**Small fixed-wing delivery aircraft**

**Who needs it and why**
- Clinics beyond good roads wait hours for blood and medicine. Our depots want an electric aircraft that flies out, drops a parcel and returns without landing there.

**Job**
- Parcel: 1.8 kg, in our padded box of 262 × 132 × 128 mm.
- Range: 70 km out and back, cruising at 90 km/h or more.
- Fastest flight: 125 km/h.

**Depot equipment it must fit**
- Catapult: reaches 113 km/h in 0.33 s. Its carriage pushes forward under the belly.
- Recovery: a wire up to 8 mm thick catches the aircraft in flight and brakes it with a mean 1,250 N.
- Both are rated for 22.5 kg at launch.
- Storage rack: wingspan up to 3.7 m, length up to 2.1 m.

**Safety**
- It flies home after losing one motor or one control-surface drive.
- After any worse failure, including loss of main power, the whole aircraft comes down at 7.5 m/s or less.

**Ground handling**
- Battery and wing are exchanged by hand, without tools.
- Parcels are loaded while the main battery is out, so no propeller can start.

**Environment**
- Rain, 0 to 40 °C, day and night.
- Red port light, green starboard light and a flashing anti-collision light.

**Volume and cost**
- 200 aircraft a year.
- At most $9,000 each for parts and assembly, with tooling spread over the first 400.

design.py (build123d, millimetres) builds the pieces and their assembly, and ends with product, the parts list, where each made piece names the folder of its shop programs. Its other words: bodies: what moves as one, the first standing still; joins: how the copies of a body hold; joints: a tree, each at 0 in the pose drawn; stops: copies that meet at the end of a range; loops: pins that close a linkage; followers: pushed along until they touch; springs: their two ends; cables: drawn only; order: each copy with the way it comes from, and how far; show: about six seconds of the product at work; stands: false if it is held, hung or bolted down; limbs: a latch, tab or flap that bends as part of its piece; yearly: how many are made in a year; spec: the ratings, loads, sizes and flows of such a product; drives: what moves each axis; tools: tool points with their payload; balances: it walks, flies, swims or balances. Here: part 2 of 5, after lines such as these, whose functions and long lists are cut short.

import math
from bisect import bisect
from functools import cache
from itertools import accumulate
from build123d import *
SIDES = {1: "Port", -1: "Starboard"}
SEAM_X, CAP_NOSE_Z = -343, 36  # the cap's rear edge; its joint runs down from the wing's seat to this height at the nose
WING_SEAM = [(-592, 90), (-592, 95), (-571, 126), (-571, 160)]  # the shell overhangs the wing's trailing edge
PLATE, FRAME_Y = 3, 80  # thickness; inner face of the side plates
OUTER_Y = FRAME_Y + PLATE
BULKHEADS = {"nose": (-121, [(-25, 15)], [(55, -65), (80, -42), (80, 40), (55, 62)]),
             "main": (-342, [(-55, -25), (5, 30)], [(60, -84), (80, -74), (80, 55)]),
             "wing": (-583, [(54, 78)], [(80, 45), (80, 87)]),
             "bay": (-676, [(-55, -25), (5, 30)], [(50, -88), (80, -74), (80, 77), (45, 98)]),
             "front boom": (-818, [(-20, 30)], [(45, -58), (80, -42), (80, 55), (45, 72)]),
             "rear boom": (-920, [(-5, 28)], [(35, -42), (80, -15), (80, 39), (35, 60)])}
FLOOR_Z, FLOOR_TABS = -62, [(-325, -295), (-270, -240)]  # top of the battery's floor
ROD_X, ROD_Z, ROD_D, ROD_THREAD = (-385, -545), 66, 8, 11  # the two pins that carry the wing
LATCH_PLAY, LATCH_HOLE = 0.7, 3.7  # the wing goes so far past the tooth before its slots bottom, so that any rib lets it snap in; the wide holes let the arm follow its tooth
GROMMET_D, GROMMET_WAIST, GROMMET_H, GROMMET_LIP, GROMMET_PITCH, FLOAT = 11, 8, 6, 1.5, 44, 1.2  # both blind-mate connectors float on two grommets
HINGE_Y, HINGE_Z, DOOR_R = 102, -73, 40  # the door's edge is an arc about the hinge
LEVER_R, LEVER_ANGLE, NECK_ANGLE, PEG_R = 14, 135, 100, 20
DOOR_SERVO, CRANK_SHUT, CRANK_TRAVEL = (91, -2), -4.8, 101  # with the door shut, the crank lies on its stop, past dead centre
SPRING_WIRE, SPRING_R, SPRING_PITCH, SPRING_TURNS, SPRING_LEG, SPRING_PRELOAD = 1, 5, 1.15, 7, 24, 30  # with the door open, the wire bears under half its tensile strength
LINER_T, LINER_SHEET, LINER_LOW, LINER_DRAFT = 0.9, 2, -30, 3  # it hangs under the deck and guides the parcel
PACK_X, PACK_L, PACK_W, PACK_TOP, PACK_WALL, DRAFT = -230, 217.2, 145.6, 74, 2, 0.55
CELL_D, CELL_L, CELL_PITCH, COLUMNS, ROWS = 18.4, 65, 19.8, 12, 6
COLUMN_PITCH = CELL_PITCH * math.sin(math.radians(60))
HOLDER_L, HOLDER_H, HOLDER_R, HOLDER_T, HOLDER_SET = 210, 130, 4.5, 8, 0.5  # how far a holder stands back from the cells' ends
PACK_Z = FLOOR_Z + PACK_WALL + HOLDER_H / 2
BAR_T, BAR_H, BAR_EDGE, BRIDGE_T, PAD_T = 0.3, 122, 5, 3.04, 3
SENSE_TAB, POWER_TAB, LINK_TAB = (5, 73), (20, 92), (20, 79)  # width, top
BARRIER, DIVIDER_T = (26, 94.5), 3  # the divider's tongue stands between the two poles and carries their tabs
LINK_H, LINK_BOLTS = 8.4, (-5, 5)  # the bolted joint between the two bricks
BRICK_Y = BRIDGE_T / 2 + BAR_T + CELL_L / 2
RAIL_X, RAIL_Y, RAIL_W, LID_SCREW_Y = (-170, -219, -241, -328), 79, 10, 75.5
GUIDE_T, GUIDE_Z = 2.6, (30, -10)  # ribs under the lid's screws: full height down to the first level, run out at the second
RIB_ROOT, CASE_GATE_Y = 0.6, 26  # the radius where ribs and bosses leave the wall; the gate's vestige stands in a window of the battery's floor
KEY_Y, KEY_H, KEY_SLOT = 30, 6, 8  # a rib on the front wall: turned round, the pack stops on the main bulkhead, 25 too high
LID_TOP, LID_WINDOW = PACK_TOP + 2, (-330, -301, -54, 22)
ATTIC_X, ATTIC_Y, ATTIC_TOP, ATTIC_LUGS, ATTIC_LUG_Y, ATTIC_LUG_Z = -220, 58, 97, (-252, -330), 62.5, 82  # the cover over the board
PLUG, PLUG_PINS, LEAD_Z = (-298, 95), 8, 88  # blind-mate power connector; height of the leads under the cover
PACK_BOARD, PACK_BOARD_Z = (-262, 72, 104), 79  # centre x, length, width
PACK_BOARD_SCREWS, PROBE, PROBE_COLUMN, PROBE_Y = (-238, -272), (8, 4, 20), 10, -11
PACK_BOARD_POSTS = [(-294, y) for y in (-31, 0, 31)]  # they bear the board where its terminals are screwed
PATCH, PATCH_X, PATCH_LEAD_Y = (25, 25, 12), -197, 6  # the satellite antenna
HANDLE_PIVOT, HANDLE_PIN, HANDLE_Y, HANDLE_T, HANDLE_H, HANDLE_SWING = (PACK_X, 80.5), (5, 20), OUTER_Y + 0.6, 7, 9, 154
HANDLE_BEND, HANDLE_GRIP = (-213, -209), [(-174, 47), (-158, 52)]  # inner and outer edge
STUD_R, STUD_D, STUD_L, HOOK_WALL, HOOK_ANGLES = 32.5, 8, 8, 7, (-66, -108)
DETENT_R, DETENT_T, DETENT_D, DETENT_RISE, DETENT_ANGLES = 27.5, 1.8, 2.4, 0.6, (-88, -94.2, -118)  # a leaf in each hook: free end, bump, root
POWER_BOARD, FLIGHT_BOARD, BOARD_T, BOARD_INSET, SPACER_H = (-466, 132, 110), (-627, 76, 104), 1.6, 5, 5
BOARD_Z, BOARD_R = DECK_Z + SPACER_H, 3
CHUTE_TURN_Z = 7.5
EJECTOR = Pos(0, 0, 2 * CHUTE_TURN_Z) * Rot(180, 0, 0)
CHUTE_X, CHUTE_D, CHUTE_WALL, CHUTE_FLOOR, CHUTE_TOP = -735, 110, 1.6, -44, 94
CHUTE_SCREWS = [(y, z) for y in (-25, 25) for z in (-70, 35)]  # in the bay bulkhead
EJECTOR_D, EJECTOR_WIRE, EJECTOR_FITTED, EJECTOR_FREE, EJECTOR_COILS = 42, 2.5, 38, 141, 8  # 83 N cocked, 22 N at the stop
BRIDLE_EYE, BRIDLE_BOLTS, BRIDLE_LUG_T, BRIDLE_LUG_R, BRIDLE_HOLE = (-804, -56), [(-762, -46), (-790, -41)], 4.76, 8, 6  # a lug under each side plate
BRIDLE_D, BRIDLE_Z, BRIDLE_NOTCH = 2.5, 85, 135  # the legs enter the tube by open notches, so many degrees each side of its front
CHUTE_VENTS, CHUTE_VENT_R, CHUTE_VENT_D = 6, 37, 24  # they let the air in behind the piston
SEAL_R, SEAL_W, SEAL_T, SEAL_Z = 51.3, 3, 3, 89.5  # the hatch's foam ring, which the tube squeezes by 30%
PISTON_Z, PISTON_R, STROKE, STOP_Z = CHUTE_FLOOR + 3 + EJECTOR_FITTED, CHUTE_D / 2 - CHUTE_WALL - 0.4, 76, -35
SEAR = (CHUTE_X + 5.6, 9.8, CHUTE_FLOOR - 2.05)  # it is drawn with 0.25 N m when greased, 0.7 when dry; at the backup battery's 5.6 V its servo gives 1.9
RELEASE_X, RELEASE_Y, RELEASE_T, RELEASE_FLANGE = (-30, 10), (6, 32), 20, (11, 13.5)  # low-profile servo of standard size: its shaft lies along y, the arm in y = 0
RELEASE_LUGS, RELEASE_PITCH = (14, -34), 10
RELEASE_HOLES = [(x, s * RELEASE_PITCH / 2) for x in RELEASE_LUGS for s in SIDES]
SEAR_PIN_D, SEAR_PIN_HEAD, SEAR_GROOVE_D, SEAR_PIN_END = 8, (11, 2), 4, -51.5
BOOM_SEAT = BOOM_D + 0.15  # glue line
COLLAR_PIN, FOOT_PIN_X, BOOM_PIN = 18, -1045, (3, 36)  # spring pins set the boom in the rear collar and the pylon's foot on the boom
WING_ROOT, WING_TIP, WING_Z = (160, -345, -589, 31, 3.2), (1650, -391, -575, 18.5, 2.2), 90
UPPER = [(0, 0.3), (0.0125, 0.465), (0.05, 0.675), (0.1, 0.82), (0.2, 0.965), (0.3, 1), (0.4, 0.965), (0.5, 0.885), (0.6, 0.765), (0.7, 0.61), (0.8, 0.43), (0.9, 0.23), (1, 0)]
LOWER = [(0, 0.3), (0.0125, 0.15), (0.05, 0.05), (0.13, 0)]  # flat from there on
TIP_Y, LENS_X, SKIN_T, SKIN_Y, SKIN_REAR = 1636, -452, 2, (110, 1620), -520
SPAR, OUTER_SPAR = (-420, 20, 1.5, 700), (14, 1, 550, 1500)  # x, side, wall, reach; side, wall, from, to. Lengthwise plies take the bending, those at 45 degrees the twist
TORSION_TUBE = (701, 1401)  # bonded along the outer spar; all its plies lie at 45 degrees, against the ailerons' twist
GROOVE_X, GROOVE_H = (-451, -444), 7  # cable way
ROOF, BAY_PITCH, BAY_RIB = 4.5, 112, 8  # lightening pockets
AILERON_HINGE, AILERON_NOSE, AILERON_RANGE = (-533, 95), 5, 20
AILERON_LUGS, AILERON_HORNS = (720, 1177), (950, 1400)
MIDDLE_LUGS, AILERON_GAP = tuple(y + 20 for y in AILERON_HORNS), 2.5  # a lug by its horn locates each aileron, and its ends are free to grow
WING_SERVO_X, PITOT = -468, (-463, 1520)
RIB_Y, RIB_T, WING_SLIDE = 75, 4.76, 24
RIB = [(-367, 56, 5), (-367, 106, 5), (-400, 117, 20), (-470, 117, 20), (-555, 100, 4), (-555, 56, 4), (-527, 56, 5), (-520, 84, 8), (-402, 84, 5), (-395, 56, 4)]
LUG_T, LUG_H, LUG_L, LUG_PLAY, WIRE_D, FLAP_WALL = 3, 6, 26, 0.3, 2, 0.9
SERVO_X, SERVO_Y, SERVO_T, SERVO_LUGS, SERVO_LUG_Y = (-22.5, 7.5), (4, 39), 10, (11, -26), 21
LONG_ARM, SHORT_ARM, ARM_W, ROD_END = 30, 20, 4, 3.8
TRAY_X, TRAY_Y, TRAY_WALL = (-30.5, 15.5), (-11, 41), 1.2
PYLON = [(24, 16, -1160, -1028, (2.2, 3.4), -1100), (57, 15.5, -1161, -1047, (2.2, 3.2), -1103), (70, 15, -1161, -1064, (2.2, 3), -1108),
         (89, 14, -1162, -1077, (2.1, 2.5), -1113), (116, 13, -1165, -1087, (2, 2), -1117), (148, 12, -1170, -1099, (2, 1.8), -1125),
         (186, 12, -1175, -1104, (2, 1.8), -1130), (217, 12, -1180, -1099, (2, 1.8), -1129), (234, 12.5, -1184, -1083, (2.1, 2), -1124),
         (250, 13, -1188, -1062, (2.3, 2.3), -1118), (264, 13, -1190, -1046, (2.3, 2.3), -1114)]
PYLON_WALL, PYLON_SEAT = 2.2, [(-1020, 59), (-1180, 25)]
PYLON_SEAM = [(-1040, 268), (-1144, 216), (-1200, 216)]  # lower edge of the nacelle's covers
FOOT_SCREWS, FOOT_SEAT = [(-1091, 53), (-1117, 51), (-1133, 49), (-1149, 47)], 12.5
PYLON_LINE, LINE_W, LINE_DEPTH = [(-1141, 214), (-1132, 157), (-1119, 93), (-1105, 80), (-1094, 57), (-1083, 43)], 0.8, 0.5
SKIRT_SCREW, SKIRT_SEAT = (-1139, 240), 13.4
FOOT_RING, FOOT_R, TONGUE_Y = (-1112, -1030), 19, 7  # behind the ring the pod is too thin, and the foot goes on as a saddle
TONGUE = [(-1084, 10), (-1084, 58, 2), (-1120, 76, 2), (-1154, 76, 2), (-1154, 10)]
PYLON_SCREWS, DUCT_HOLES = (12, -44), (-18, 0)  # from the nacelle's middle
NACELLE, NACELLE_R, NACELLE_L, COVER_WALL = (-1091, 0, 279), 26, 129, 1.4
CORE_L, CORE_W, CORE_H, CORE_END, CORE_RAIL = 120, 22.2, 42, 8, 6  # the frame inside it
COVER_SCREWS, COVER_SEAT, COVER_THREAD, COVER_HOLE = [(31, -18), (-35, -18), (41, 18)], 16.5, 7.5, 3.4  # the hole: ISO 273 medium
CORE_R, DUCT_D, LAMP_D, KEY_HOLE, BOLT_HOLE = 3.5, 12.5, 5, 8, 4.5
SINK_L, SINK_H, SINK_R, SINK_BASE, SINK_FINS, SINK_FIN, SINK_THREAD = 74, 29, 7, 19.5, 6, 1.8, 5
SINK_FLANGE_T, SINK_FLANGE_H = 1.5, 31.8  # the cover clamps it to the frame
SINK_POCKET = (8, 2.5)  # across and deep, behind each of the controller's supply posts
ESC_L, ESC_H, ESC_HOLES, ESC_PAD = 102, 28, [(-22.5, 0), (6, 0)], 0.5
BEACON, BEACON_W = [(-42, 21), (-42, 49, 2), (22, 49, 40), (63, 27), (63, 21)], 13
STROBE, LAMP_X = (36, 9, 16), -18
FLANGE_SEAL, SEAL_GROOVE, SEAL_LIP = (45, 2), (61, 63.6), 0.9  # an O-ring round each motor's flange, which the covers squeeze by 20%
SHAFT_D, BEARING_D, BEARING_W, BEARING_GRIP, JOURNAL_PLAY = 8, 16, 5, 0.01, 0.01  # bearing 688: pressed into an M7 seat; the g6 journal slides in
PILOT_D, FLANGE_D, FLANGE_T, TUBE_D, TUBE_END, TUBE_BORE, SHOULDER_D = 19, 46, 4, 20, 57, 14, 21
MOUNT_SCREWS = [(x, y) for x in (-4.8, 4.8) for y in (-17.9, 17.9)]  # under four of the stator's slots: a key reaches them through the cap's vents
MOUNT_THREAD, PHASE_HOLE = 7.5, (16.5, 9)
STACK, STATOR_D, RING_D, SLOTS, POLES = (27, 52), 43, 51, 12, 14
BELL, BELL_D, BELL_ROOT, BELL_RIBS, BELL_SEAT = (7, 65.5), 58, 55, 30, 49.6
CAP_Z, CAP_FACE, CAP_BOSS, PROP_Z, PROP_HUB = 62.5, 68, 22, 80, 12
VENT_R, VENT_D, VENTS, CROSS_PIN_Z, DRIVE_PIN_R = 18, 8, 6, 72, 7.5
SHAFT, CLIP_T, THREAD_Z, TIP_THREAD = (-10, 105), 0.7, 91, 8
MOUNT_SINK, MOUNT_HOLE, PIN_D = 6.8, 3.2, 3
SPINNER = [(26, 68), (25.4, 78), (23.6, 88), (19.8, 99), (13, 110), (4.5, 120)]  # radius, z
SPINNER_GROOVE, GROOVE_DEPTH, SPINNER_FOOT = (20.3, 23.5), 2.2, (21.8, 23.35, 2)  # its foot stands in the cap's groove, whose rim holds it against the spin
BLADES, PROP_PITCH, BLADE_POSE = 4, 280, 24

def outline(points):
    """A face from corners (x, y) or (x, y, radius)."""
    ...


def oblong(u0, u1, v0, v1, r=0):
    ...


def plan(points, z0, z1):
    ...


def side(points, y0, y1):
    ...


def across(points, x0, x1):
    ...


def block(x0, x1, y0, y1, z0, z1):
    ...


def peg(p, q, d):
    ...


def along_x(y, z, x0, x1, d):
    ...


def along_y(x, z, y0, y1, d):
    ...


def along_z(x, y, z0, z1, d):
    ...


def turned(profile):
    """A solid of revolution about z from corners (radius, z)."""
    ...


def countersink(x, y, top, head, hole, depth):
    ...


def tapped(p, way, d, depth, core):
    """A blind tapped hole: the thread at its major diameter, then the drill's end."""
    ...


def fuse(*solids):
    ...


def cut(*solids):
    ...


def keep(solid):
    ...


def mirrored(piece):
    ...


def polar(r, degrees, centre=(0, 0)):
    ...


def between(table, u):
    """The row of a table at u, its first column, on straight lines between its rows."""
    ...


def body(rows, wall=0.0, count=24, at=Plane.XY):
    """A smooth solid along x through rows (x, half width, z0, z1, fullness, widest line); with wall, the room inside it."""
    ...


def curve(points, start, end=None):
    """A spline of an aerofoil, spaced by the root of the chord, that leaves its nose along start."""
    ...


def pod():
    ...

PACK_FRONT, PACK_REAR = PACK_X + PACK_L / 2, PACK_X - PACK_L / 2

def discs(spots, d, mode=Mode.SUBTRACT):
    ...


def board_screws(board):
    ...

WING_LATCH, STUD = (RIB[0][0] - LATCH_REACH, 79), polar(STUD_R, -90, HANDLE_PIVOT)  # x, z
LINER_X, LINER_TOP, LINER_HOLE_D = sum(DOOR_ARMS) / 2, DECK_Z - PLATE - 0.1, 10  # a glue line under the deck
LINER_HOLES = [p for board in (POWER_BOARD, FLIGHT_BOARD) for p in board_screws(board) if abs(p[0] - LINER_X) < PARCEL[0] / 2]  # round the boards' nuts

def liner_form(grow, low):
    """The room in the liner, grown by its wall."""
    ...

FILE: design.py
def make_bay_liner():
    with BuildPart() as part:
        add(liner_form(LINER_T, LINER_LOW))
        cut(liner_form(0, LINER_LOW - 1), *(along_z(x, y, LINER_TOP - 2, LINER_TOP + 1, LINER_HOLE_D) for x, y in LINER_HOLES))
    return part.part


# The spring's legs are tangents of its coil: one lies on the door's peg, the other ends on the side plate.
SPRING_DOOR_LEG = NECK_ANGLE + math.degrees(math.asin((2 + SPRING_WIRE / 2 + SPRING_R) / PEG_R))
SPRING_FIXED_LEG = 180 + math.degrees(math.atan2(-SPRING_R, SPRING_LEG)) - math.degrees(math.acos((HINGE_Y - OUTER_Y - 0.375 * SPRING_WIRE) / math.hypot(SPRING_LEG, SPRING_R)))
SPRING_WRAP = 360 * SPRING_TURNS + 180 + SPRING_DOOR_LEG - SPRING_FIXED_LEG


def spring_path():
    """About z, from the fixed leg's tip to the door leg's."""
    coil = Rot(0, 0, SPRING_FIXED_LEG + 90) * Edge.make_helix(SPRING_PITCH, SPRING_PITCH * SPRING_WRAP / 360, SPRING_R)
    first, last = (Vector((coil % end).X, (coil % end).Y).normalized() * SPRING_LEG for end in (0, 1))
    return [Edge.make_line(coil @ 0 - first, coil @ 0), coil, Edge.make_line(coil @ 1, coil @ 1 + last)]


def make_door_spring():
    first, coil, last = spring_path()
    with BuildPart() as part:
        add(Solid.sweep(Face(Wire.make_circle(SPRING_WIRE / 2, Plane(coil @ 0, z_dir=coil % 0))), Wire([coil]), is_frenet=True))
        fuse(peg(first @ 0, first @ 1 + (first % 1) * 0.1, SPRING_WIRE - 0.04), peg(last @ 0 - (last % 0) * 0.1, last @ 1, SPRING_WIRE - 0.04))
    return part.part


def make_door_servo_foot():
    """Stands the door's servo off the side plate; in the servo's frame."""
    low = OUTER_Y - DOOR_SERVO[0]
    with BuildPart() as part:
        add(plan(oblong(*TRAY_X, SERVO_LUG_Y - 8, SERVO_LUG_Y + 8, 3), low, -SERVO_T / 2))
        fuse(*(along_z(x, SERVO_LUG_Y, low, -1, 6) for x in SERVO_LUGS))
        cut(*(along_z(x, SERVO_LUG_Y, low, 0, 2.3) for x in SERVO_LUGS))
    return part.part


# ================================================================ battery

def column_x(k):
    return ((COLUMNS - 1) / 2 - k) * COLUMN_PITCH


CELLS = [(column_x(k), (row - (ROWS - 1) / 2 + (0.25 if k % 2 == 0 else -0.25)) * CELL_PITCH, k // 2) for k in range(COLUMNS) for row in range(ROWS)]  # x, z, group


SLOPE = math.tan(math.radians(DRAFT))
LINK_X, LINK_Z = PACK_X + column_x(0.5), LINK_TAB[1] - LINK_H / 2


def drafted(length, width, r, z0, z1, at=(0, 0)):
    """A rounded block of these sizes at z0, drawn in by the draft toward z1."""
    less = abs(z1 - z0) * SLOPE
    rims = [Pos(*at, z) * outline(oblong(d - length / 2, length / 2 - d, d - width / 2, width / 2 - d, r and r - d)).outer_wire() for z, d in ((z0, 0), (z1, less))]
    return Solid.make_loft(rims, ruled=True)


def tapered(x, y, z0, z1, d):
    """A round of d at z0, drawn in by the draft toward z1."""
    return Solid.make_cone(d / 2, d / 2 - abs(z1 - z0) * SLOPE, abs(z1 - z0), Plane((x, y, z0), z_dir=(0, 0, z1 - z0)))


def tub(inset):
    form = drafted(PACK_L - 2 * inset, PACK_W - 2 * inset, 6 - inset, PACK_TOP, FLOOR_Z + inset, (PACK_X, 0))
    return form.fillet(4 - inset, form.faces().sort_by(Axis.Z)[0].edges())


LID_SCREWS = [(x, s * LID_SCREW_Y) for x in RAIL_X for s in SIDES]


def rib(levels):
    """A drafted rib across y; levels: z, and how far it reaches each way."""
    return Solid.make_loft([Pos(0, 0, z) * outline(oblong(-t, t, -reach, reach)).outer_wire() for z, reach in levels for t in [GUIDE_T / 2 - (PACK_TOP - z) * SLOPE]], ruled=True)


def case_outside():
    """With the lid's bosses, under each a tapered rib that guides the pack between the side plates, and the key."""
    full, run_out = GUIDE_Z
    guide = rib([(PACK_TOP, RAIL_Y + 0.55), (full, RAIL_Y + 0.1), (run_out, PACK_W / 2 - PACK_WALL / 2)])
    key = Pos(PACK_FRONT + KEY_H / 2 - 0.75, KEY_Y) * Rot(0, 0, 90) * rib([(PACK_TOP, KEY_H / 2 + 0.75), (full, KEY_H / 2 + 0.3)])
    form = tub(0).fuse(key, *(Pos(x, 0) * guide for x in RAIL_X), *(tapered(x, y, PACK_TOP, PACK_TOP - 11, 8.2) for x, y in LID_SCREWS))
    walls = [face for face in form.faces() if face.area > PACK_W * HOLDER_H / 2 and abs(face.normal_at().Z) < 0.1]
    return form.fillet(RIB_ROOT, [edge for wall in walls for edge in wall.edges() if run_out < edge.center().Z < PACK_TOP - 1 and edge.length < PACK_TOP - run_out])


def case_hollows():
    return [tub(PACK_WALL), *(tapered(x, y, PACK_TOP, PACK_TOP - 9, 2.4) for x, y in LID_SCREWS)]


def make_battery_case():
    with BuildPart() as part:
        add(case_outside())
        cut(*case_hollows())
    return part.part


EAR_X, EAR_Y = (PLUG[0] - 21, PLUG[0] + 21), PLUG[1] + 10
ATTIC_SCREWS = [(x, s * ATTIC_LUG_Y) for x in ATTIC_LUGS for s in SIDES]


def make_battery_lid():
    """It carries the board, the handle's pivots and, on its ear, the socket. The cells' leads come up through its window, and are joined to the board from above."""
    half, bosses = PACK_W / 2, [*((PACK_BOARD[0] + x, y, PACK_BOARD_Z) for x, y in PACK_HOLES), *((x, y, ATTIC_LUG_Z) for x, y in ATTIC_SCREWS)]
    with BuildPart() as part:
        add(side([(PACK_FRONT, PACK_TOP), (PACK_FRONT - 2, LID_TOP), (PACK_REAR, LID_TOP), (PACK_REAR, PACK_TOP)], -half, half))
        fuse(plan(oblong(RAIL_X[-1] - RAIL_W / 2, RAIL_X[0] + RAIL_W / 2, -RAIL_Y, RAIL_Y, 2), PACK_TOP, LID_TOP), block(*EAR_X, half, EAR_Y, PACK_TOP, LID_TOP))
        fuse(*(across([(ATTIC_Y, LID_TOP), (RAIL_Y - 6, LID_TOP + 8), (PLUG[1] - 6, LID_TOP + 8), (EAR_Y - 3, LID_TOP)], x, x + 2) for x in (EAR_X[0] + 2.4, EAR_X[1] - 4.4)))
        add(plan(oblong(LINK_X - 13, LINK_X + 13, -11, 11, 3), PACK_TOP, LINK_TAB[1] + 3))
        fuse(*(along_z(x, y, PACK_TOP, z, 7) for x, y, z in bosses), *(along_z(x, y, PACK_TOP, PACK_BOARD_Z, 5) for x, y in PACK_BOARD_POSTS))
        x, z = HANDLE_PIVOT
        fuse(*(side([(x - 7.5, PACK_TOP), (x - 5.5, z + 6, 5), (x + 5.5, z + 6, 5), (x + 7.5, PACK_TOP)], s * (ATTIC_LUG_Y + 3.5), s * (HANDLE_Y - 0.4)) for s in SIDES))
        cut(*(along_y(x, z, s * (HANDLE_Y + HANDLE_T - HANDLE_PIN[1]), s * HANDLE_Y, HANDLE_PIN[0] + 0.1) for s in SIDES))
        cut(plan(oblong(LINK_X - 11, LINK_X + 11, -9, 9, 1.5), 70, LINK_TAB[1] + 1), plan(oblong(*LID_WINDOW, 2), 70, LID_TOP))
        cut(block(PLUG[0] - 15.1, PLUG[0] + 15.1, PLUG[1] - 6.1, PLUG[1] + 6.1, 70, LID_TOP))
        cut(*(along_z(x, y, 70, LID_TOP, 3.2) for x, y in LID_SCREWS), *(along_z(x, y, 70, z, 2.4) for x, y, z in bosses))
    return part.part


def attic(inset):
    top = ATTIC_TOP - inset
    return side([(ATTIC_X - inset, LID_TOP), (ATTIC_X - inset, top, 6 - inset), (PACK_REAR + inset, top, 4 - inset), (PACK_REAR + inset, LID_TOP)], inset - ATTIC_Y, ATTIC_Y - inset).fuse(
        across([(50, LID_TOP), (50, top), (EAR_Y - inset, top, 12 - inset), (EAR_Y - inset, LID_TOP)], EAR_X[0] + inset, EAR_X[1] - inset))


def make_battery_cover():
    """It closes over the board and the leads when they are joined."""
    with BuildPart() as part:
        add(attic(0))
        fuse(*(plan(oblong(x - 4, x + 4, *sorted((0, y + math.copysign(4, y))), 3.9), ATTIC_LUG_Z, ATTIC_LUG_Z + 2) for x, y in ATTIC_SCREWS))
        cut(attic(PACK_WALL), *(along_z(x, y, LID_TOP, ATTIC_TOP, 3.2) for x, y in ATTIC_SCREWS))
        cut(across(oblong(PATCH_LEAD_Y - 1.5, PATCH_LEAD_Y + 1.5, 70, PACK_BOARD_Z + 6, 1.4), ATTIC_X - 3, ATTIC_X + 1))  # the antenna's lead
    return part.part


def sector(r0, r1, a0, a1):
    """Part of a ring about the handle's pivot, as thick as its port arm."""
    ys = HANDLE_Y, HANDLE_Y + HANDLE_T
    fan = along_y(*HANDLE_PIVOT, *ys, 2 * r1) & side([HANDLE_PIVOT, *(polar(2 * r1, a, HANDLE_PIVOT) for a in (a0, a1))], *ys)
    return fan - along_y(*HANDLE_PIVOT, *ys, 2 * r0) if r0 else fan


def make_battery_handle():
    """A bail over the pack's centre of gravity. Raised, it frees both studs; folded, it draws the pack onto its plug, and a detent holds it."""
    (x, z), ys, (inner, outer) = HANDLE_PIVOT, (HANDLE_Y, HANDLE_Y + HANDLE_T), HANDLE_GRIP
    near, far, (tip, bump, root), (front, mouth) = STUD_R - STUD_D / 2 - 0.15, STUD_R + STUD_D / 2 + 0.15, DETENT_ANGLES, HOOK_ANGLES
    spot = lambda r, a: polar(r, a, HANDLE_PIVOT)
    with BuildPart() as part:
        add(plan([(x, ys[0]), (HANDLE_BEND[0], ys[0], 6), (*inner, 16), (inner[0], 0), (outer[0], 0), (*outer, 20), (HANDLE_BEND[1], ys[1], 12), (x, ys[1])], LID_TOP, LID_TOP + HANDLE_H))
        fillet([e for e in part.edges() if e.bounding_box().size.Z < 0.01 and e.center().X > x + 1 and e.center().Y > 1], 2.5)
        fuse(along_y(x, z, *ys, 12), sector(0, near, front, root - 6), sector(0, far + HOOK_WALL, front, mouth), side([HANDLE_PIVOT, (HANDLE_BEND[0] - 3, z), spot(far + HOOK_WALL, front)], *ys))
        cut(sector(near, far, -90, mouth - 2), along_y(*STUD, *ys, far - near), side([spot(far - 0.2, mouth + 9), spot(far + 2.2, mouth - 1), spot(far - 1, mouth - 1)], *ys))  # slot and lead-in
        cut(sector(near - DETENT_T - 3.5, near - DETENT_T, tip, root), sector(near - DETENT_T - 1, near + 0.1, tip, tip - 2.5))
        add(along_y(*spot(near + DETENT_RISE - DETENT_D / 2, bump), *ys, DETENT_D))
        cut(along_y(x, z, *ys, HANDLE_PIN[0] + 0.25))
        mirror(about=Plane.XZ)
    return part.part


# Core holes keep the walls even where the rows of cells leave the rim
CORE_FLOOR, CORE_RIM = 55.3, HOLDER_H / 2 - 1.8
END_CORE = [(-6.2, CORE_FLOOR, 0.6), (6.2, CORE_FLOOR, 0.6), (10.4, CORE_RIM, 0.6), (-10.4, CORE_RIM, 0.6)]
CORNER_CORE = [(-8.9, 52, 0.6), (-3, CORE_FLOOR), *END_CORE[1:3], (-8.9, CORE_RIM, 2.7)]
SIDE_CORES = [(way * (HOLDER_L / 2 - 3.1), z + way * -CELL_PITCH / 2) for x, z, _ in CELLS if abs(x) > column_x(0) - 1 and (way := math.copysign(1, x)) * z > -40]


def holder_outside():
    return drafted(HOLDER_L, HOLDER_H, HOLDER_R, 0, HOLDER_T)


def holder_hollows():
    ends = [Rot(0, 0, turn) * Pos(column_x(k), 0) * Solid.extrude_taper(outline(END_CORE if k < COLUMNS - 1 else CORNER_CORE), (0, 0, HOLDER_T), DRAFT)
            for turn in (0, 180) for k in range(1, COLUMNS, 2)]
    return [*ends, *(tapered(*p[:2], 0, HOLDER_T, d) for spots, d in ((CELLS, CELL_D + 0.3), (SIDE_CORES, 3.6)) for p in spots)]


def make_cell_holder():
    """A honeycomb that parts each cell from its neighbours, one at each end of a brick. Lies flat, about its middle."""
    with BuildPart() as part:
        add(holder_outside())
        cut(*holder_hollows())
    return part.part

def busbar(columns, tab_w, tab_top, bolts=()):
    """Lies flat, about its middle; a slit over each cell splits the welding current, and a tab takes the lead."""
    half = (columns - 1) * COLUMN_PITCH / 2 + BAR_EDGE
    with BuildPart() as part:
        with BuildSketch():
            RectangleRounded(2 * half, BAR_H, 3)
            add(outline(oblong(-tab_w / 2, tab_w / 2, BAR_H / 2 - 4, tab_top - PACK_Z, 1.5)))
            shift = column_x(0) - (columns - 1) * COLUMN_PITCH / 2
            with Locations([(x - shift, z) for x, z, _ in CELLS[:columns * ROWS]]):
                SlotOverall(7, 1, rotation=90, mode=Mode.SUBTRACT)
            for x in bolts:
                discs([(x, LINK_Z - PACK_Z)], 3.2)
        extrude(amount=BAR_T)
    return part.part


def make_busbar():
    return busbar(4, *SENSE_TAB)


def make_end_bar():
    return busbar(2, *LINK_TAB, LINK_BOLTS)


def make_terminal_bar():
    return busbar(2, *POWER_TAB)


def flat_pad(u0, u1, height, thickness):
    with BuildPart() as part:
        with BuildSketch():
            add(outline(oblong(u0, u1, -height / 2, height / 2, 3)))
        extrude(amount=thickness)
    return part.part


def make_bridge():
    """Bolted between the tabs of the two end bars, it joins the bricks in series."""
    with BuildPart() as part:
        with BuildSketch():
            RectangleRounded(LINK_TAB[0], LINK_H, 1.5)
            discs([(x, 0) for x in LINK_BOLTS], 3.2)
        extrude(amount=BRIDGE_T)
    return part.part


def make_brick_divider():
    """Lies flat, about its middle."""
    x, (wide, top) = column_x(COLUMNS - 1.5), BARRIER
    with BuildPart() as part:
        with BuildSketch():
            low, high = (1 - HOLDER_H) / 2, (HOLDER_H - 1) / 2
            add(outline([(-HOLDER_L / 2, low, 3), (HOLDER_L / 2, low, 3), (HOLDER_L / 2, high, 3), (x + wide / 2, high, 1.5), (x + wide / 2, top - PACK_Z, 2),
                         (x - wide / 2, top - PACK_Z, 2), (x - wide / 2, high, 1.5), (-HOLDER_L / 2, high, 3)]))
        extrude(amount=DIVIDER_T)
    return part.part


def make_brick_pad():
    return flat_pad(4 - HOLDER_L / 2, HOLDER_L / 2 - 4, HOLDER_H - 4, PAD_T)


# ================================================================ boards

def bare_board(length, width, holes, *more):
    """more: the large holes of its parts, as places and a diameter."""
    with BuildPart() as part:
        with BuildSketch():
            RectangleRounded(length, width, BOARD_R)
            for spots, d in ((holes, 3.2), *more):
                discs(spots, d)
        extrude(amount=BOARD_T)
    return part.part


POWER_HOLES, FLIGHT_HOLES = (board_screws((0, *board[1:])) for board in (POWER_BOARD, FLIGHT_BOARD))
PACK_HOLES = [(x - PACK_BOARD[0], s * BRICK_Y) for x in PACK_BOARD_SCREWS for s in SIDES]

# Where the leads meet each board, in its own x and y: the mouths of the sockets, the middles of terminals and pads
POWER_PLUGS = {"plus": (10, 46), "minus": (-8, 46), "battery": (-21, 55), "arming": (-29.5, 55), "port door": (-39, 55), "starboard door": (-39, -55),
               "port controller": (-50.5, 55), "starboard controller": (-50.5, -55),
               "port motor": (-66, 36), "starboard motor": (-66, -36), "wing": (-66, 16.5), "tail": (-66, -3), "flight": (-53, -18), "strobe": (-26, -55), "belly strobe": (-14, -55)}
FLIGHT_PLUGS = {"power": (28, -28), "modem": (15, -52), "backup": (22, 52), "button": (-5.5, 52), "release": (-15, 52)}
PACK_PLUGS = {"cells plus": (-28.5, 11.5), "cells minus": (-28.5, -17), "plus": (-28.5, 44.5), "minus": (28.5, -14), "sense": (-36, -40), "signal": (-15, 52), "antenna": (11.5, 22.25)}
ESC_PLUGS = {"minus": (-23.7, 9.3), "plus": (-14.2, 9.3), "signal": (-4.4, 10.3), "phases": [(46.5, y) for y in (-9, 0, 9)]}
ESC_POSTS, ESC_POST = [ESC_PLUGS["plus"], ESC_PLUGS["minus"]], 5  # the supply's posts lift their ring lugs, 14 long, over the low parts
SOCKET_PEG_X, MOTOR_PIN_X = -60.8, -50


def make_power_board():
    pegs = [(SOCKET_PEG_X, POWER_PLUGS[name][1] + y) for name, y in (("tail", 2.35), ("tail", -2.35), ("wing", 3.85), ("wing", -3.85))]
    pins = [(MOTOR_PIN_X, POWER_PLUGS[name][1] + s * 3.6) for name in ("port motor", "starboard motor") for s in SIDES]
    return bare_board(*POWER_BOARD[1:], POWER_HOLES, (pegs, 3), (pins, 2.7))


def make_flight_board():
    return bare_board(*FLIGHT_BOARD[1:], FLIGHT_HOLES)


def make_battery_board():
    return bare_board(*PACK_BOARD[1:], PACK_HOLES)


def make_motor_controller():
    return bare_board(ESC_L, ESC_H, ESC_HOLES, (ESC_POSTS + ESC_PLUGS["phases"], 4.4))


# ================================================================ parachute

SPRING_HUB = EJECTOR_D / 2 - 4


def make_parachute_tube():
    """Its bore is clear: the piston's stops run in two slots of the wall."""
    r, wall_x, (head, _, _) = CHUTE_D / 2, BULKHEADS["bay"][0], HEADS["ISO4762", 3]
    lug_z, slot_top, guide = SEAR[2] - RELEASE_FLANGE[0], STOP_Z + STROKE + head / 2, SEAR_PIN_D / 2 + 0.15
    screws, wide = [(y, 2 * CHUTE_TURN_Z - z) for y, z in CHUTE_SCREWS], RELEASE_PITCH / 2 + 3.5
    with BuildPart() as part:
        add(along_z(CHUTE_X, 0, CHUTE_FLOOR, CHUTE_TOP, CHUTE_D))
        fuse(*(along_x(y, z, wall_x, CHUTE_X + 40, 9) for y, z in screws), side(oblong(CHUTE_X - 8, CHUTE_X + 8, slot_top - 8, slot_top + 12, 4), -r - 1.5, r + 1.5))
        cut(along_z(CHUTE_X, 0, CHUTE_FLOOR + 3, CHUTE_TOP, CHUTE_D - 2 * CHUTE_WALL))
        add(Pos(CHUTE_X, 0, CHUTE_FLOOR) * turned([(0, 3), (SPRING_HUB, 3), (SPRING_HUB - 1, 8), (0, 8)]))
        cut(Pos(CHUTE_X, 0, CHUTE_FLOOR) * turned([(0, 0), (guide, 0), (guide, 6.5), (guide + 1.5, 8), (0, 8)]))  # it guides the pin just over the sear
        cut(*(along_z(*polar(CHUTE_VENT_R, (k + 0.5) * 360 / CHUTE_VENTS, (CHUTE_X, 0)), CHUTE_FLOOR, CHUTE_FLOOR + 3, CHUTE_VENT_D) for k in range(CHUTE_VENTS)))
        fuse(*(plan(oblong(SEAR[0] - x - 3.5, SEAR[0] - x + 3.5, SEAR[1] - wide, SEAR[1] + wide, 3), lug_z, CHUTE_FLOOR + 3) for x in RELEASE_LUGS))  # the servo's feet
        cut(*(along_z(SEAR[0] - x, SEAR[1] - z, lug_z, lug_z + 9, 2.4) for x, z in RELEASE_HOLES), *(along_x(y, z, wall_x, wall_x - 8, 2.4) for y, z in screws))
        cut(*(side(oblong(CHUTE_X - head / 2 - 0.35, CHUTE_X + head / 2 + 0.35, STOP_Z - 4, slot_top, head / 2 + 0.3), s * (r - 3), s * (r + 3)) for s in SIDES))
        cut(*(Pos(CHUTE_X, 0) * Rot(0, 0, s * BRIDLE_NOTCH) * across(oblong(-6, 6, BRIDLE_Z - 2, CHUTE_TOP + 5, 2), r - 4, r + 2) for s in SIDES))
        cut(Pos(CHUTE_X, 0, CHUTE_TOP) * turned([(0, 0), (r - CHUTE_WALL + 0.7, 0), (r - CHUTE_WALL - 0.7, -2), (0, -2)]))  # lead-in for the seal
    return part.part


def make_piston():
    r, top, (head, high) = PISTON_R, PISTON_Z + 3, SEAR_PIN_HEAD
    with BuildPart() as part:
        add(Pos(CHUTE_X, 0, 0) * turned([(0, top), (r, top), (r, CHUTE_FLOOR + 4.5), (r - 0.6, CHUTE_FLOOR + 3.5), (r - 1.6, CHUTE_FLOOR + 3.5), (r - 1.6, PISTON_Z),
                                         (SPRING_HUB, PISTON_Z), (SPRING_HUB - 1, PISTON_Z - 5), (0, PISTON_Z - 5)]))
        fuse(*(along_y(CHUTE_X, STOP_Z, s * (r - 8), s * (r - 1), 9) for s in SIDES))
        cut(along_z(CHUTE_X, 0, PISTON_Z - 5, top, SEAR_PIN_D + 0.1), along_z(CHUTE_X, 0, top - high, top, head + 0.3), *(along_y(CHUTE_X, STOP_Z, s * (r - 8), s * (r + 1), 4) for s in SIDES))
    return part.part


def sear_pin_profile():
    """Radius and z, from the tip: the sear lies in the groove, between its lower face and the tube's floor."""
    r, groove, low, top = SEAR_PIN_D / 2, SEAR_GROOVE_D / 2, SEAR[2] - ARM_W / 2, PISTON_Z + 3
    return [(r - 1, SEAR_PIN_END), (r, SEAR_PIN_END + 1), (r, low), (groove, low), (groove, low + ARM_W + 0.3), (r, low + ARM_W + 0.3), (r, top - SEAR_PIN_HEAD[1]),
            (SEAR_PIN_HEAD[0] / 2, top - SEAR_PIN_HEAD[1]), (SEAR_PIN_HEAD[0] / 2, top)]


def make_sear_pin():
    profile = sear_pin_profile()
    with BuildPart() as part:
        add(turned([(0, profile[0][1]), *profile, (0, profile[-1][1])]))
    return part.part


def make_bridle_lug():
    """Lies flat: its x and y are the aircraft's x and z. It takes the canopy's pull in the side plate's own plane."""
    with BuildPart() as part:
        with BuildSketch():
            add(outline([BRIDLE_EYE, *BRIDLE_BOLTS]))
            offset(amount=BRIDLE_LUG_R)
            discs([BRIDLE_EYE], BRIDLE_HOLE)
            discs(BRIDLE_BOLTS, 4.2)
        extrude(amount=BRIDLE_LUG_T)
    return part.part


def make_parachute_hatch():
    r, low, land, belly = CHUTE_D / 2, CHUTE_TOP - 5, CHUTE_D / 2 - CHUTE_WALL - 0.3, EJECTOR * pod()
    room = turned([(8, 80), (SEAL_R - 1.6, 80), (SEAL_R - 1.6, CHUTE_TOP + 1), (r - 1.4, CHUTE_TOP + 3), (r - 1.4, 150), (8, 150)])
    with BuildPart() as part:
        add(belly)
        keep(Pos(CHUTE_X, 0, 0) * turned([(0, low), (SEAL_R - 0.4, low), (SEAL_R, SEAL_Z), (SEAL_R, SEAL_Z + SEAL_T), (land, SEAL_Z + SEAL_T), (land, CHUTE_TOP), (r + 0.4, CHUTE_TOP), (r + 0.4, 150), (0, 150)]))
        cut(Pos(0, 0, -1.6) * belly & Pos(CHUTE_X, 0, 0) * room)
        cut(along_z(CHUTE_X, 0, 80, CHUTE_TOP + 12, 12))
    return part.part


def make_hatch_seal():
    """Keeps the rain out, and holds the hatch with about 25 N."""
    return make_ring(2 * (SEAL_R + SEAL_W), 2 * SEAL_R, 0, SEAL_T)


def make_ejector_spring():
    with BuildPart() as part:
        add(turned(oblong(EJECTOR_D / 2 - EJECTOR_WIRE, EJECTOR_D / 2, 0, EJECTOR_FITTED)))
    return part.part


# ================================================================ pylon and nacelle

UPRIGHT = Plane((0, 0, 0), x_dir=(0, 0, 1), z_dir=(1, 0, 0))
CORE_BOTTOM, COVER_BORE = NACELLE[2] - CORE_H / 2, 2 * (NACELLE_R - COVER_WALL)


@cache
def pylon_skin(wall=0.0):
    return body(PYLON, wall, 22, UPRIGHT)


def make_pylon():
    x, _, z = NACELLE
    rear, front = x + DUCT_HOLES[0] - 7, x + DUCT_HOLES[1] + 6
    duct = plan(oblong(rear, front, -6, 6, 5), 235, 270) & side([(rear, 235), (front - 10, 235), (front, 249), (front, 270), (rear, 270)], -6, 6)
    with BuildPart() as part:
        add(pylon_skin())
        keep(side([*PYLON_SEAT, (-1200, 25), (-1200, CORE_BOTTOM), (-1020, CORE_BOTTOM)], -30, 30))
        fuse(*(along_y(u, v, -FOOT_SEAT, FOOT_SEAT, 8) for u, v in FOOT_SCREWS))
        cut(pylon_skin(PYLON_WALL) & side([(-1020, 80), (-1020, 236), (-1090, 236), (-1100, 246), (-1150, 246), (-1160, 240), (-1200, 240), (-1200, 80)], -30, 30))
        cut(side([(-1083.8, 20), (-1083.8, 58.2), (-1120, 76.3), (-1154.2, 76.3), (-1154.2, 20)], -TONGUE_Y - 0.15, TONGUE_Y + 0.15))
        cut(side([(-1054, 40), (-1057, 57), (-1072, 70), (-1086, 90), (-1122, 90), (-1122, 60), (-1090, 40)], -5.5, 5.5), duct)  # cable ways
        cut(along_x(0, z, -1200, x - NACELLE_L / 2 - 0.5, BELL_D + 5), along_x(0, z, -1200, x - CORE_L / 2 + 0.5, COVER_BORE))
        cut(*(along_y(u, v, -20, 20, 3.3) for u, v in FOOT_SCREWS), *(along_y(u, v, s * FOOT_SEAT, s * 20, 6.6) for u, v in FOOT_SCREWS for s in SIDES))
        cut(*(along_z(x + u, 0, CORE_BOTTOM - 10, CORE_BOTTOM, 5) for u in PYLON_SCREWS))
        add(along_y(*SKIRT_SCREW, -11, 11, 6))
        cut(along_y(*SKIRT_SCREW, -20, 20, 1.8))
        cut(side([*((u + LINE_W / 2, v) for u, v in PYLON_LINE), *((u - LINE_W / 2, v) for u, v in PYLON_LINE[::-1])], -30, 30) - pylon_skin(LINE_DEPTH))
    return part.part


def make_pylon_foot():
    with BuildPart() as part:
        add(along_x(0, 0, TONGUE[-1][0], FOOT_RING[1], 2 * FOOT_R))
        cut(block(TONGUE[-1][0], FOOT_RING[0], -FOOT_R, FOOT_R, -FOOT_R, 0))
        add(side(TONGUE, -TONGUE_Y, TONGUE_Y))
        add(side([(TONGUE[0][0] - 1, 10), (TONGUE[0][0] - 1, 34), (-1050, FOOT_R - 2), (-1050, 10)], -TONGUE_Y, TONGUE_Y))
        cut(along_x(0, 0, -1160, -1020, BOOM_SEAT), along_y(FOOT_PIN_X, 0, -20, 20, BOOM_PIN[0]))
        cut(*(along_y(x, z, -10, 10, 4) for x, z in FOOT_SCREWS))
    return part.part


def make_nacelle_frame():
    """Carries a motor at each end and the controllers in its window."""
    length, height = CORE_L / 2, CORE_H / 2
    with BuildPart() as part:
        with BuildSketch(Plane.XZ):
            Rectangle(CORE_L, CORE_H)
            RectangleRounded(CORE_L - 2 * CORE_END, CORE_H - 2 * CORE_RAIL, CORE_R, mode=Mode.SUBTRACT)
        extrude(amount=CORE_W / 2, both=True)
        cut(along_x(0, 0, -length, length, PILOT_D), *(tapped((s * length, y, z), (-s, 0, 0), 3, MOUNT_THREAD, 2.5) for s in SIDES for y, z in MOUNT_SCREWS))
        cut(*(tapped((x, s * CORE_W / 2, z), (0, -s, 0), 3, COVER_THREAD, 2.5) for x, z in COVER_SCREWS for s in SIDES))
        cut(*(along_z(x, 0, -height, 0, BOLT_HOLE) for x in PYLON_SCREWS), *(along_z(x, 0, 0, height, KEY_HOLE) for x in PYLON_SCREWS), *(along_z(x, 0, -height, 0, DUCT_D) for x in DUCT_HOLES), along_z(LAMP_X, 0, 0, height, LAMP_D))
    return part.part


def sink_face(grow=0):
    """The heat sink's outline over its flange."""
    return side(oblong(-SINK_L / 2 - grow, SINK_L / 2 + grow, -SINK_H / 2 - grow, SINK_H / 2 + grow, SINK_R + grow), CORE_W / 2, 30)


@cache
def make_port_nacelle_cover():
    """About the nacelle's middle; its skirt laps the top of the pylon."""
    half, home, wall, lip, (near, far) = NACELLE_L / 2, Pos(-Vector(NACELLE)), COVER_BORE / 2, FLANGE_D / 2 + 0.4, SEAL_GROOVE
    bore = [(wall, near - SEAL_LIP), (lip, near - SEAL_LIP), (lip, near), (wall, near), (wall, far), (lip, far), (lip, half + 1)]
    with BuildPart() as part:
        add(home * (pylon_skin(-COVER_WALL) & side([*PYLON_SEAM, (-1200, CORE_BOTTOM + 2), (-1040, CORE_BOTTOM + 12)], -30, 30)))
        cut(along_x(0, 0, -120, -half + 0.2, BELL_D + 3))
        add(along_x(0, 0, -half, half, 2 * NACELLE_R))
        keep(block(-120, 80, 0.1, 40, -80, 40))
        cut(home * pylon_skin(-0.2))
        cut(at((0, 0, 0), X) * turned([(0, -half - 1), *((r, -x) for r, x in bore[::-1]), *bore, (0, half + 1)]))
        inside = along_x(0, 0, -half, half, 2 * NACELLE_R - 0.6)
        fuse(block(-SINK_L / 2 - 1.6, SINK_L / 2 + 1.6, CORE_W / 2 + SINK_FLANGE_T, 30, -SINK_FLANGE_H / 2, SINK_FLANGE_H / 2) & inside)
        fuse(*(along_y(x, z, CORE_W / 2, COVER_SEAT, 7) & block(-half, half, 0, 30, 0.2 - CORE_H / 2, 30) for x, z in COVER_SCREWS))
        cut(sink_face(0.15), block(-SINK_L / 2 - 0.15, SINK_L / 2 + 0.15, 5, CORE_W / 2 + SINK_FLANGE_T, -SINK_FLANGE_H / 2 - 0.2, SINK_FLANGE_H / 2 + 0.2))
        cut(home * along_y(*SKIRT_SCREW, 5, 30, 2.4), home * along_y(*SKIRT_SCREW, SKIRT_SEAT, 30, 4.6))
        cut(*(along_y(x, z, 5, 30, COVER_HOLE) for x, z in COVER_SCREWS), *(along_y(x, z, COVER_SEAT, 30, 6.2) for x, z in COVER_SCREWS))
        cut(block(BEACON[0][0] - 0.2, BEACON[-1][0] + 0.2, 0, BEACON_W / 2 + 0.2, 20, 30))
    return part.part


def make_starboard_nacelle_cover():
    return mirrored(make_port_nacelle_cover())


def sink_section():
    """Across the nacelle: the fins end on its round."""
    base, half, pitch = CORE_W / 2, SINK_H / 2, (SINK_H - SINK_FIN) / (SINK_FINS - 1)
    fins = []
    for k in range(SINK_FINS):
        low = -half + k * pitch
        tip = round(math.sqrt(NACELLE_R**2 - (low + SINK_FIN / 2) ** 2), 1)
        fins += [(SINK_BASE, low)] * (k > 0) + [(tip, low), (tip, low + SINK_FIN)] + [(SINK_BASE, low + SINK_FIN)] * (k < SINK_FINS - 1)
    step, edge = base + SINK_FLANGE_T, SINK_FLANGE_H / 2
    return [(base, -edge), (step, -edge), (step, -half), *fins, (step, half), (step, edge), (base, edge)]


def make_heat_sink():
    with BuildPart() as part:
        with BuildSketch(Plane.YZ):
            add(outline(sink_section()))
        extrude(amount=SINK_L / 2, both=True)
        cut(block(-SINK_L, SINK_L, CORE_W / 2 + SINK_FLANGE_T, 30, -SINK_H, SINK_H) - sink_face())
        cut(*(tapped((x, CORE_W / 2, z), (0, 1, 0), 3, SINK_THREAD, 2.5) for x, z in ESC_HOLES))
        cut(*(along_y(x, z, CORE_W / 2, CORE_W / 2 + SINK_POCKET[1], SINK_POCKET[0]) for x, z in ESC_POSTS))
    return part.part


def make_thermal_pad():
    with BuildPart() as part:
        with BuildSketch():
            RectangleRounded(SINK_L - 2, ESC_H, 2)
            discs(ESC_HOLES, 3.4)
            discs(ESC_POSTS, SINK_POCKET[0] - 2)
        extrude(amount=ESC_PAD)
    return part.part


def make_beacon():
    """A translucent fin over the strobe. Its flange runs from seal to seal under the covers' upper seam, and they close on it."""
    half = BEACON_W / 2
    with BuildPart() as part:
        add(side(BEACON, -half, half))
        fillet([e for e in part.edges() if abs(abs(e.center().Y) - half) < 0.01 and e.center().Z > 30 and e.center().X > BEACON[0][0] + 0.01 and e.length > 4], 1.5)
        add(block(0.3 - CORE_L / 2, CORE_L / 2, -half - 2, half + 2, CORE_H / 2, NACELLE_R) & along_x(0, 0, -CORE_L, CORE_L, COVER_BORE))
        cut(side([(-40.5, 20), (-40.5, 47.3), (20, 47.3, 38), (56, 28), (56, 20)], 1.5 - half, half - 1.5))
        cut(along_x(0, 0, CORE_L / 2 - 0.3, 70, FLANGE_D + 0.8), along_x(0, 0, SEAL_GROOVE[0], 70, COVER_BORE))
    return part.part


def mount_profiles():
    """Radius and z of the stator's tube, the pilot, and the bearing seat in each; every one from its free end."""
    pilot, flange, tube, seat, low = PILOT_D / 2 - 0.015, FLANGE_D / 2, TUBE_D / 2 - 0.02, (BEARING_D - BEARING_GRIP) / 2, -CORE_END
    seats = [[(seat + 0.3, end), (seat, end + way * 0.3), (seat, end + way * BEARING_W), (TUBE_BORE / 2, end + way * BEARING_W)] for end, way in ((TUBE_END, -1), (low, 1))]
    return ([(tube - 0.5, TUBE_END), (tube, TUBE_END - 0.5), (tube, STACK[0]), (SHOULDER_D / 2, STACK[0]), (SHOULDER_D / 2, FLANGE_T), (flange, FLANGE_T), (flange, 0)],
            [(pilot - 0.4, low), (pilot, low + 0.4), (pilot, 0)], *seats)


def make_motor_mount():
    tube, pilot, outer_seat, inner_seat = mount_profiles()
    with BuildPart() as part:
        add(turned(tube + pilot[::-1] + inner_seat + outer_seat[::-1]))
        cut(*(countersink(x, y, FLANGE_T, MOUNT_SINK, MOUNT_HOLE, 5) for x, y in MOUNT_SCREWS), along_z(PHASE_HOLE[0], 0, 0, FLANGE_T, PHASE_HOLE[1]))
    return part.part


def bell_section():
    pitch = 360 / BELL_RIBS
    return [polar(d / 2, k * pitch + a * pitch) for k in range(BELL_RIBS) for d, a in ((BELL_ROOT, -0.3), (BELL_D, -0.19), (BELL_D, 0.19), (BELL_ROOT, 0.3))]


BELL_BORE = [(RING_D / 2 + 0.5, BELL[0]), (RING_D / 2, BELL[0] + 0.5), (RING_D / 2, STACK[1]), (BELL_SEAT / 2, STACK[1]), (BELL_SEAT / 2, BELL[1])]
VENT_SPOTS = [polar(VENT_R, k * 360 / VENTS + 30) for k in range(VENTS)]


def make_motor_bell():
    with BuildPart() as part:
        with BuildSketch(Plane.XY.offset(BELL[0])):
            add(outline(bell_section()))
        extrude(amount=BELL[1] - BELL[0])
        cut(turned([(0, BELL[0]), *BELL_BORE, (0, BELL[1])]))
    return part.part


def cap_profiles():
    """Radius and z of the propeller's side and of the spigot, each from its free end."""
    seat, boss, rim = BELL_SEAT / 2 + 0.04, CAP_BOSS / 2, BELL_ROOT / 2
    return ([(boss - 0.5, PROP_Z), (boss, PROP_Z - 0.5), (boss, CAP_FACE), (SPINNER[0][0], CAP_FACE), (rim, BELL[1] + 1), (rim, BELL[1])],
            [(seat - 0.5, CAP_Z), (seat, CAP_Z + 0.5), (seat, BELL[1])])


def make_bell_cap():
    face, spigot = cap_profiles()
    with BuildPart() as part:
        add(turned([(SHAFT_D / 2, PROP_Z), *face, *spigot[::-1], (SHAFT_D / 2, CAP_Z)]))
        cut(*(along_z(*p, CAP_Z, CAP_FACE, VENT_D) for p in VENT_SPOTS))
        cut(turned(oblong(*SPINNER_GROOVE, CAP_FACE - GROOVE_DEPTH, CAP_FACE)))
        cut(along_x(0, CROSS_PIN_Z, -15, 15, PIN_D), *(along_z(0, s * DRIVE_PIN_R, CAP_Z, PROP_Z, PIN_D) for s in SIDES))
    return part.part


def shaft_profile():
    """Radius and z: clip groove, journal, collar, the seat of cap and propeller, relief, M8. The cap is turned on it until the cross pin's holes meet, and bonded."""
    r, journal, groove, (low, top) = SHAFT_D / 2, (SHAFT_D - JOURNAL_PLAY) / 2, -CORE_END, SHAFT
    return [(r - 0.5, low), (journal, low + 0.5), (journal, groove - CLIP_T - 0.05), (3, groove - CLIP_T - 0.05), (3, groove), (journal, groove), (journal, TUBE_END), (5.2, TUBE_END), (5.2, CAP_Z),
            (r - 0.015, CAP_Z), (r - 0.015, THREAD_Z - 2.5), (3.1, THREAD_Z - 2.5), (3.1, THREAD_Z), (r, THREAD_Z), (r, top - 0.8), (r - 0.8, top)]


def make_motor_shaft():
    with BuildPart() as part:
        add(turned([(0, SHAFT[0]), *shaft_profile(), (0, SHAFT[1])]))
        cut(tapped((0, 0, SHAFT[1]), (0, 0, -1), 3, TIP_THREAD, 2.5), along_x(0, CROSS_PIN_Z, -10, 10, PIN_D))
    return part.part


def make_spinner():
    (rim, base), (_, tip), (inner, outer, drop) = SPINNER[0], SPINNER[-1], SPINNER_FOOT
    with BuildPart() as part:
        with BuildSketch(Plane.XZ):
            with BuildLine():
                Spline(*SPINNER)
                Polyline(SPINNER[-1], (1.65, tip), (1.65, SHAFT[1] + 0.3), (4.5, SHAFT[1] + 0.3), (4.5, tip - 5), (9.3, 112))
                Spline((9.3, 112), *((r - 1.5, z) for r, z in SPINNER[-3::-1]))
                Line((rim - 1.5, base), SPINNER[0])
            make_face()
            add(outline([(inner, base - drop), (outer - 0.4, base - drop), (outer, base - drop + 0.4), (outer, base), (rim - 1, base), (rim - 1.4, base + 7), (inner, base + 1.5)]))
        revolve(axis=Axis.Z)
        cut(*(Rot(0, 0, 90 * k) * across(oblong(-7.5, 7.5, 55, 101, 6), 12, 30) for k in range(BLADES)))
    return part.part


# ================================================================ wing

def wing_row(y):
    return between([WING_ROOT, WING_TIP], max(y, WING_ROOT[0]))[1:]


def wing_top(x, y):
    front, rear, thick, edge = wing_row(y)
    share = (front - x) / (front - rear)
    return WING_Z + between(UPPER, share)[1] * thick + edge * share**3


def wing_section(y, inset=0):
    front, rear, thick, edge = wing_row(abs(y))
    front, rear, thick, edge = front - inset, rear + 8 * inset, thick - 2 * inset, max(edge - inset, 0.5)
    spot = lambda share, high: ((front + (rear - front) * share, y, WING_Z + inset + high), share)
    upper, lower = [spot(u, v * thick + edge * u**3) for u, v in UPPER], [spot(u, v * thick) for u, v in LOWER]
    corner = spot(1, 0)[0]
    return Wire([curve(upper, (0, 0, 1.45 * thick)), Edge.make_line(upper[-1][0], corner), Edge.make_line(corner, lower[-1][0]), curve(lower, (0, 0, -1.45 * thick), "level")])


def wing_loft(y0, y1, inset=0):
    return Solid.make_loft([wing_section(y0, inset), wing_section(y1, inset)], ruled=True)


def skin_front(y):
    front, rear, _, _ = wing_row(y)
    return front + (rear - front) * LOWER[-1][0] - 2


def skin_outline(grow=0):
    y0, y1 = SKIN_Y[0] - grow, SKIN_Y[1] + grow
    return [(SKIN_REAR - grow, y0), (skin_front(y0) + grow, y0), (skin_front(WING_ROOT[0]) + grow, WING_ROOT[0]), (skin_front(y1) + grow, y1), (SKIN_REAR - grow, y1)]


SKIN_TOP = WING_Z + SKIN_T
SPAR_REAR = SPAR[0] - SPAR[1] / 2


def wing_tray(y, grow=0.2):
    """Plan of a servo's tray in the port wing; the case lies inboard of the arm."""
    return oblong(WING_SERVO_X + TRAY_X[0] - grow, WING_SERVO_X + TRAY_X[1] + grow, y - TRAY_Y[1] - grow, y - TRAY_Y[0] + grow, 2)


def wing_pockets():
    """Lightening pockets before and behind the spars, clear of servos and hinge lugs."""
    pockets, spar = [], SPAR[0] + SPAR[1] / 2 + 4
    for y0 in range(WING_ROOT[0] + BAY_RIB, SKIN_Y[1] - BAY_PITCH, BAY_PITCH):
        y1 = y0 + BAY_PITCH - BAY_RIB
        if skin_front(y1) - 5 - spar > 12:
            pockets.append([(spar, y0, 3), (skin_front(y0) - 5, y0, 3), (skin_front(y1) - 5, y1, 3), (spar, y1, 3)])
        if not any(y0 - 18 < y < y1 + 48 for y in (*AILERON_HORNS, PITOT[1])):
            lug = any(y0 - 8 < y < y1 + 5 for y in AILERON_LUGS)
            pockets.append(oblong(AILERON_HINGE[0] + LUG_L + 4 if lug else SKIN_REAR + 5, GROOVE_X[0] - 4, y0, y1, 4))
    return pockets

def wing_hollows():
    """All that is open to the underside of the port panel."""
    low, half = WING_Z - 1, SPAR[1] / 2
    pockets = Compound([plan(p, low, 130) for p in wing_pockets()]) & Pos(0, 0, -ROOF) * wing_loft(WING_ROOT[0], TIP_Y)
    return [plan(skin_outline(0.3), low, SKIN_TOP), *pockets.solids(),
            block(SPAR_REAR - 0.1, SPAR[0] + half + 0.1, 100, SPAR[3] + 1, low, SKIN_TOP + SPAR[1] + 0.1),
            block(SPAR_REAR - OUTER_SPAR[0] - 0.1, SPAR_REAR + 0.1, OUTER_SPAR[2] - 1, OUTER_SPAR[3] + 1, low, SKIN_TOP + OUTER_SPAR[0] + 0.1),
            block(SPAR_REAR, SPAR_REAR + OUTER_SPAR[0] + 0.1, SPAR[3], TORSION_TUBE[1] + 1, low, SKIN_TOP + OUTER_SPAR[0] + 0.1),
            block(GROOVE_X[0], GROOVE_X[1] + 0.5, 100, TIP_Y + 1, low, SKIN_TOP + GROOVE_H),
            *(plan(wing_tray(y), low, WING_Z + SERVO_T + TRAY_WALL) for y in AILERON_HORNS),
            *(block(WING_SERVO_X + 12, GROOVE_X[0] + 1, y - TRAY_Y[1] - 0.2, y - TRAY_Y[0] + 0.2, low, SKIN_TOP + GROOVE_H) for y in AILERON_HORNS),
            block(PITOT[0] - 10.1, GROOVE_X[0] + 1, PITOT[1] - 10.1, PITOT[1] + 10.1, low, SKIN_TOP + 8),
            *(block(AILERON_HINGE[0], AILERON_HINGE[0] + LUG_L, y - 0.05, y + LUG_T + 0.05, low, SKIN_TOP + LUG_H) for y in (*AILERON_LUGS, *MIDDLE_LUGS))]


def aileron_bay():
    return block(-600, AILERON_HINGE[0] + AILERON_NOSE + 1, AILERON_LUGS[0], 1700, 80, 130)


@cache
def make_port_wing_panel():
    with BuildPart() as part:
        add(wing_loft(WING_ROOT[0], TIP_Y))
        cut(aileron_bay())
        cut(*wing_hollows())
    return part.part


def make_starboard_wing_panel():
    return mirrored(make_port_wing_panel())


def make_wing_skin():
    """A foam sheet that closes the underside; turned over, it is the starboard one."""
    with BuildPart() as part:
        with BuildSketch():
            add(outline(skin_outline()))
            cut(*(outline(wing_tray(y)) for y in AILERON_HORNS))
            discs([PITOT], 3.2)
        extrude(amount=SKIN_T)
    return part.part


WING_PLUG_X = (BULKHEADS["wing"][0] + PLATE + GROMMET_H - GROMMET_LIP + 0.5, -558)


def centre_hollows():
    """All that is open to the underside of the wing's middle."""
    low, half, root = WING_Z - 1, SPAR[1] / 2, WING_ROOT[0] + 1
    rib = [(RIB[0][0] + 0.3, low), (RIB[1][0] + 0.3, RIB[1][1] + 0.3), *((x, z + 0.3) for x, z, _ in RIB[2:4]), (RIB[4][0] - 0.3, RIB[4][1] + 0.3), (RIB[4][0] - 0.3, low)]
    return [block(SPAR_REAR - 0.1, SPAR[0] + half + 0.1, -root, root, low, SKIN_TOP + SPAR[1] + 0.1),
            block(*GROOVE_X, -root, root, low, SKIN_TOP + GROOVE_H),
            *(side(rib, s * (RIB_Y - 0.1), s * (RIB_Y + RIB_T + 0.1)) for s in SIDES),
            *(block(SKIN_REAR - 0.3, skin_front(0) + 0.3, s * (SKIN_Y[0] - 0.3), s * root, low, SKIN_TOP) for s in SIDES),
            plan(oblong(-556, GROOVE_X[0] + 2, -62, 62, 12), low, 115), plan(oblong(-400, -356, -62, 62, 12), low, 119),
            block(WING_PLUG_X[0] - 0.1, -550, -15.1, 15.1, low, 102)]


def centre_outside():
    seat = side([(SEAM_X - 0.5, WING_Z), *((x + 0.6, z) for x, z in WING_SEAM), (SEAM_X - 0.5, 160)], -200, 200)
    return (pod() & seat).fuse(wing_loft(-WING_ROOT[0], WING_ROOT[0]))


def make_wing_centre():
    with BuildPart() as part:
        add(centre_outside())
        cut(*centre_hollows())
    return part.part


def make_root_rib():
    """Lies flat: its x and y are the aircraft's x and z. Its two slots slide aft onto the frame's pins."""
    half = SPAR[1] / 2 + 0.1
    with BuildPart() as part:
        with BuildSketch():
            add(outline(RIB))
            cut(outline(oblong(SPAR[0] - half, SPAR[0] + half, SKIN_TOP - 0.1, SKIN_TOP + 2 * half - 0.1)), outline(oblong(-505, GROOVE_X[1] + 4, 91, 103, 5)))
            for x in ROD_X:
                cut(outline(oblong(x - 20, x + ROD_D / 2 + LATCH_PLAY, ROD_Z - ROD_D / 2 - 0.15, ROD_Z + ROD_D / 2 + 0.15, ROD_D / 2)))
                cut(outline([(x - 3, ROD_Z), (x - 14, ROD_Z + 7.5), (x - 14, ROD_Z - 7.5)]))  # lead-in
        extrude(amount=RIB_T)
    return part.part


TIP_LAMP = (LENS_X - 1, 1643, 99)
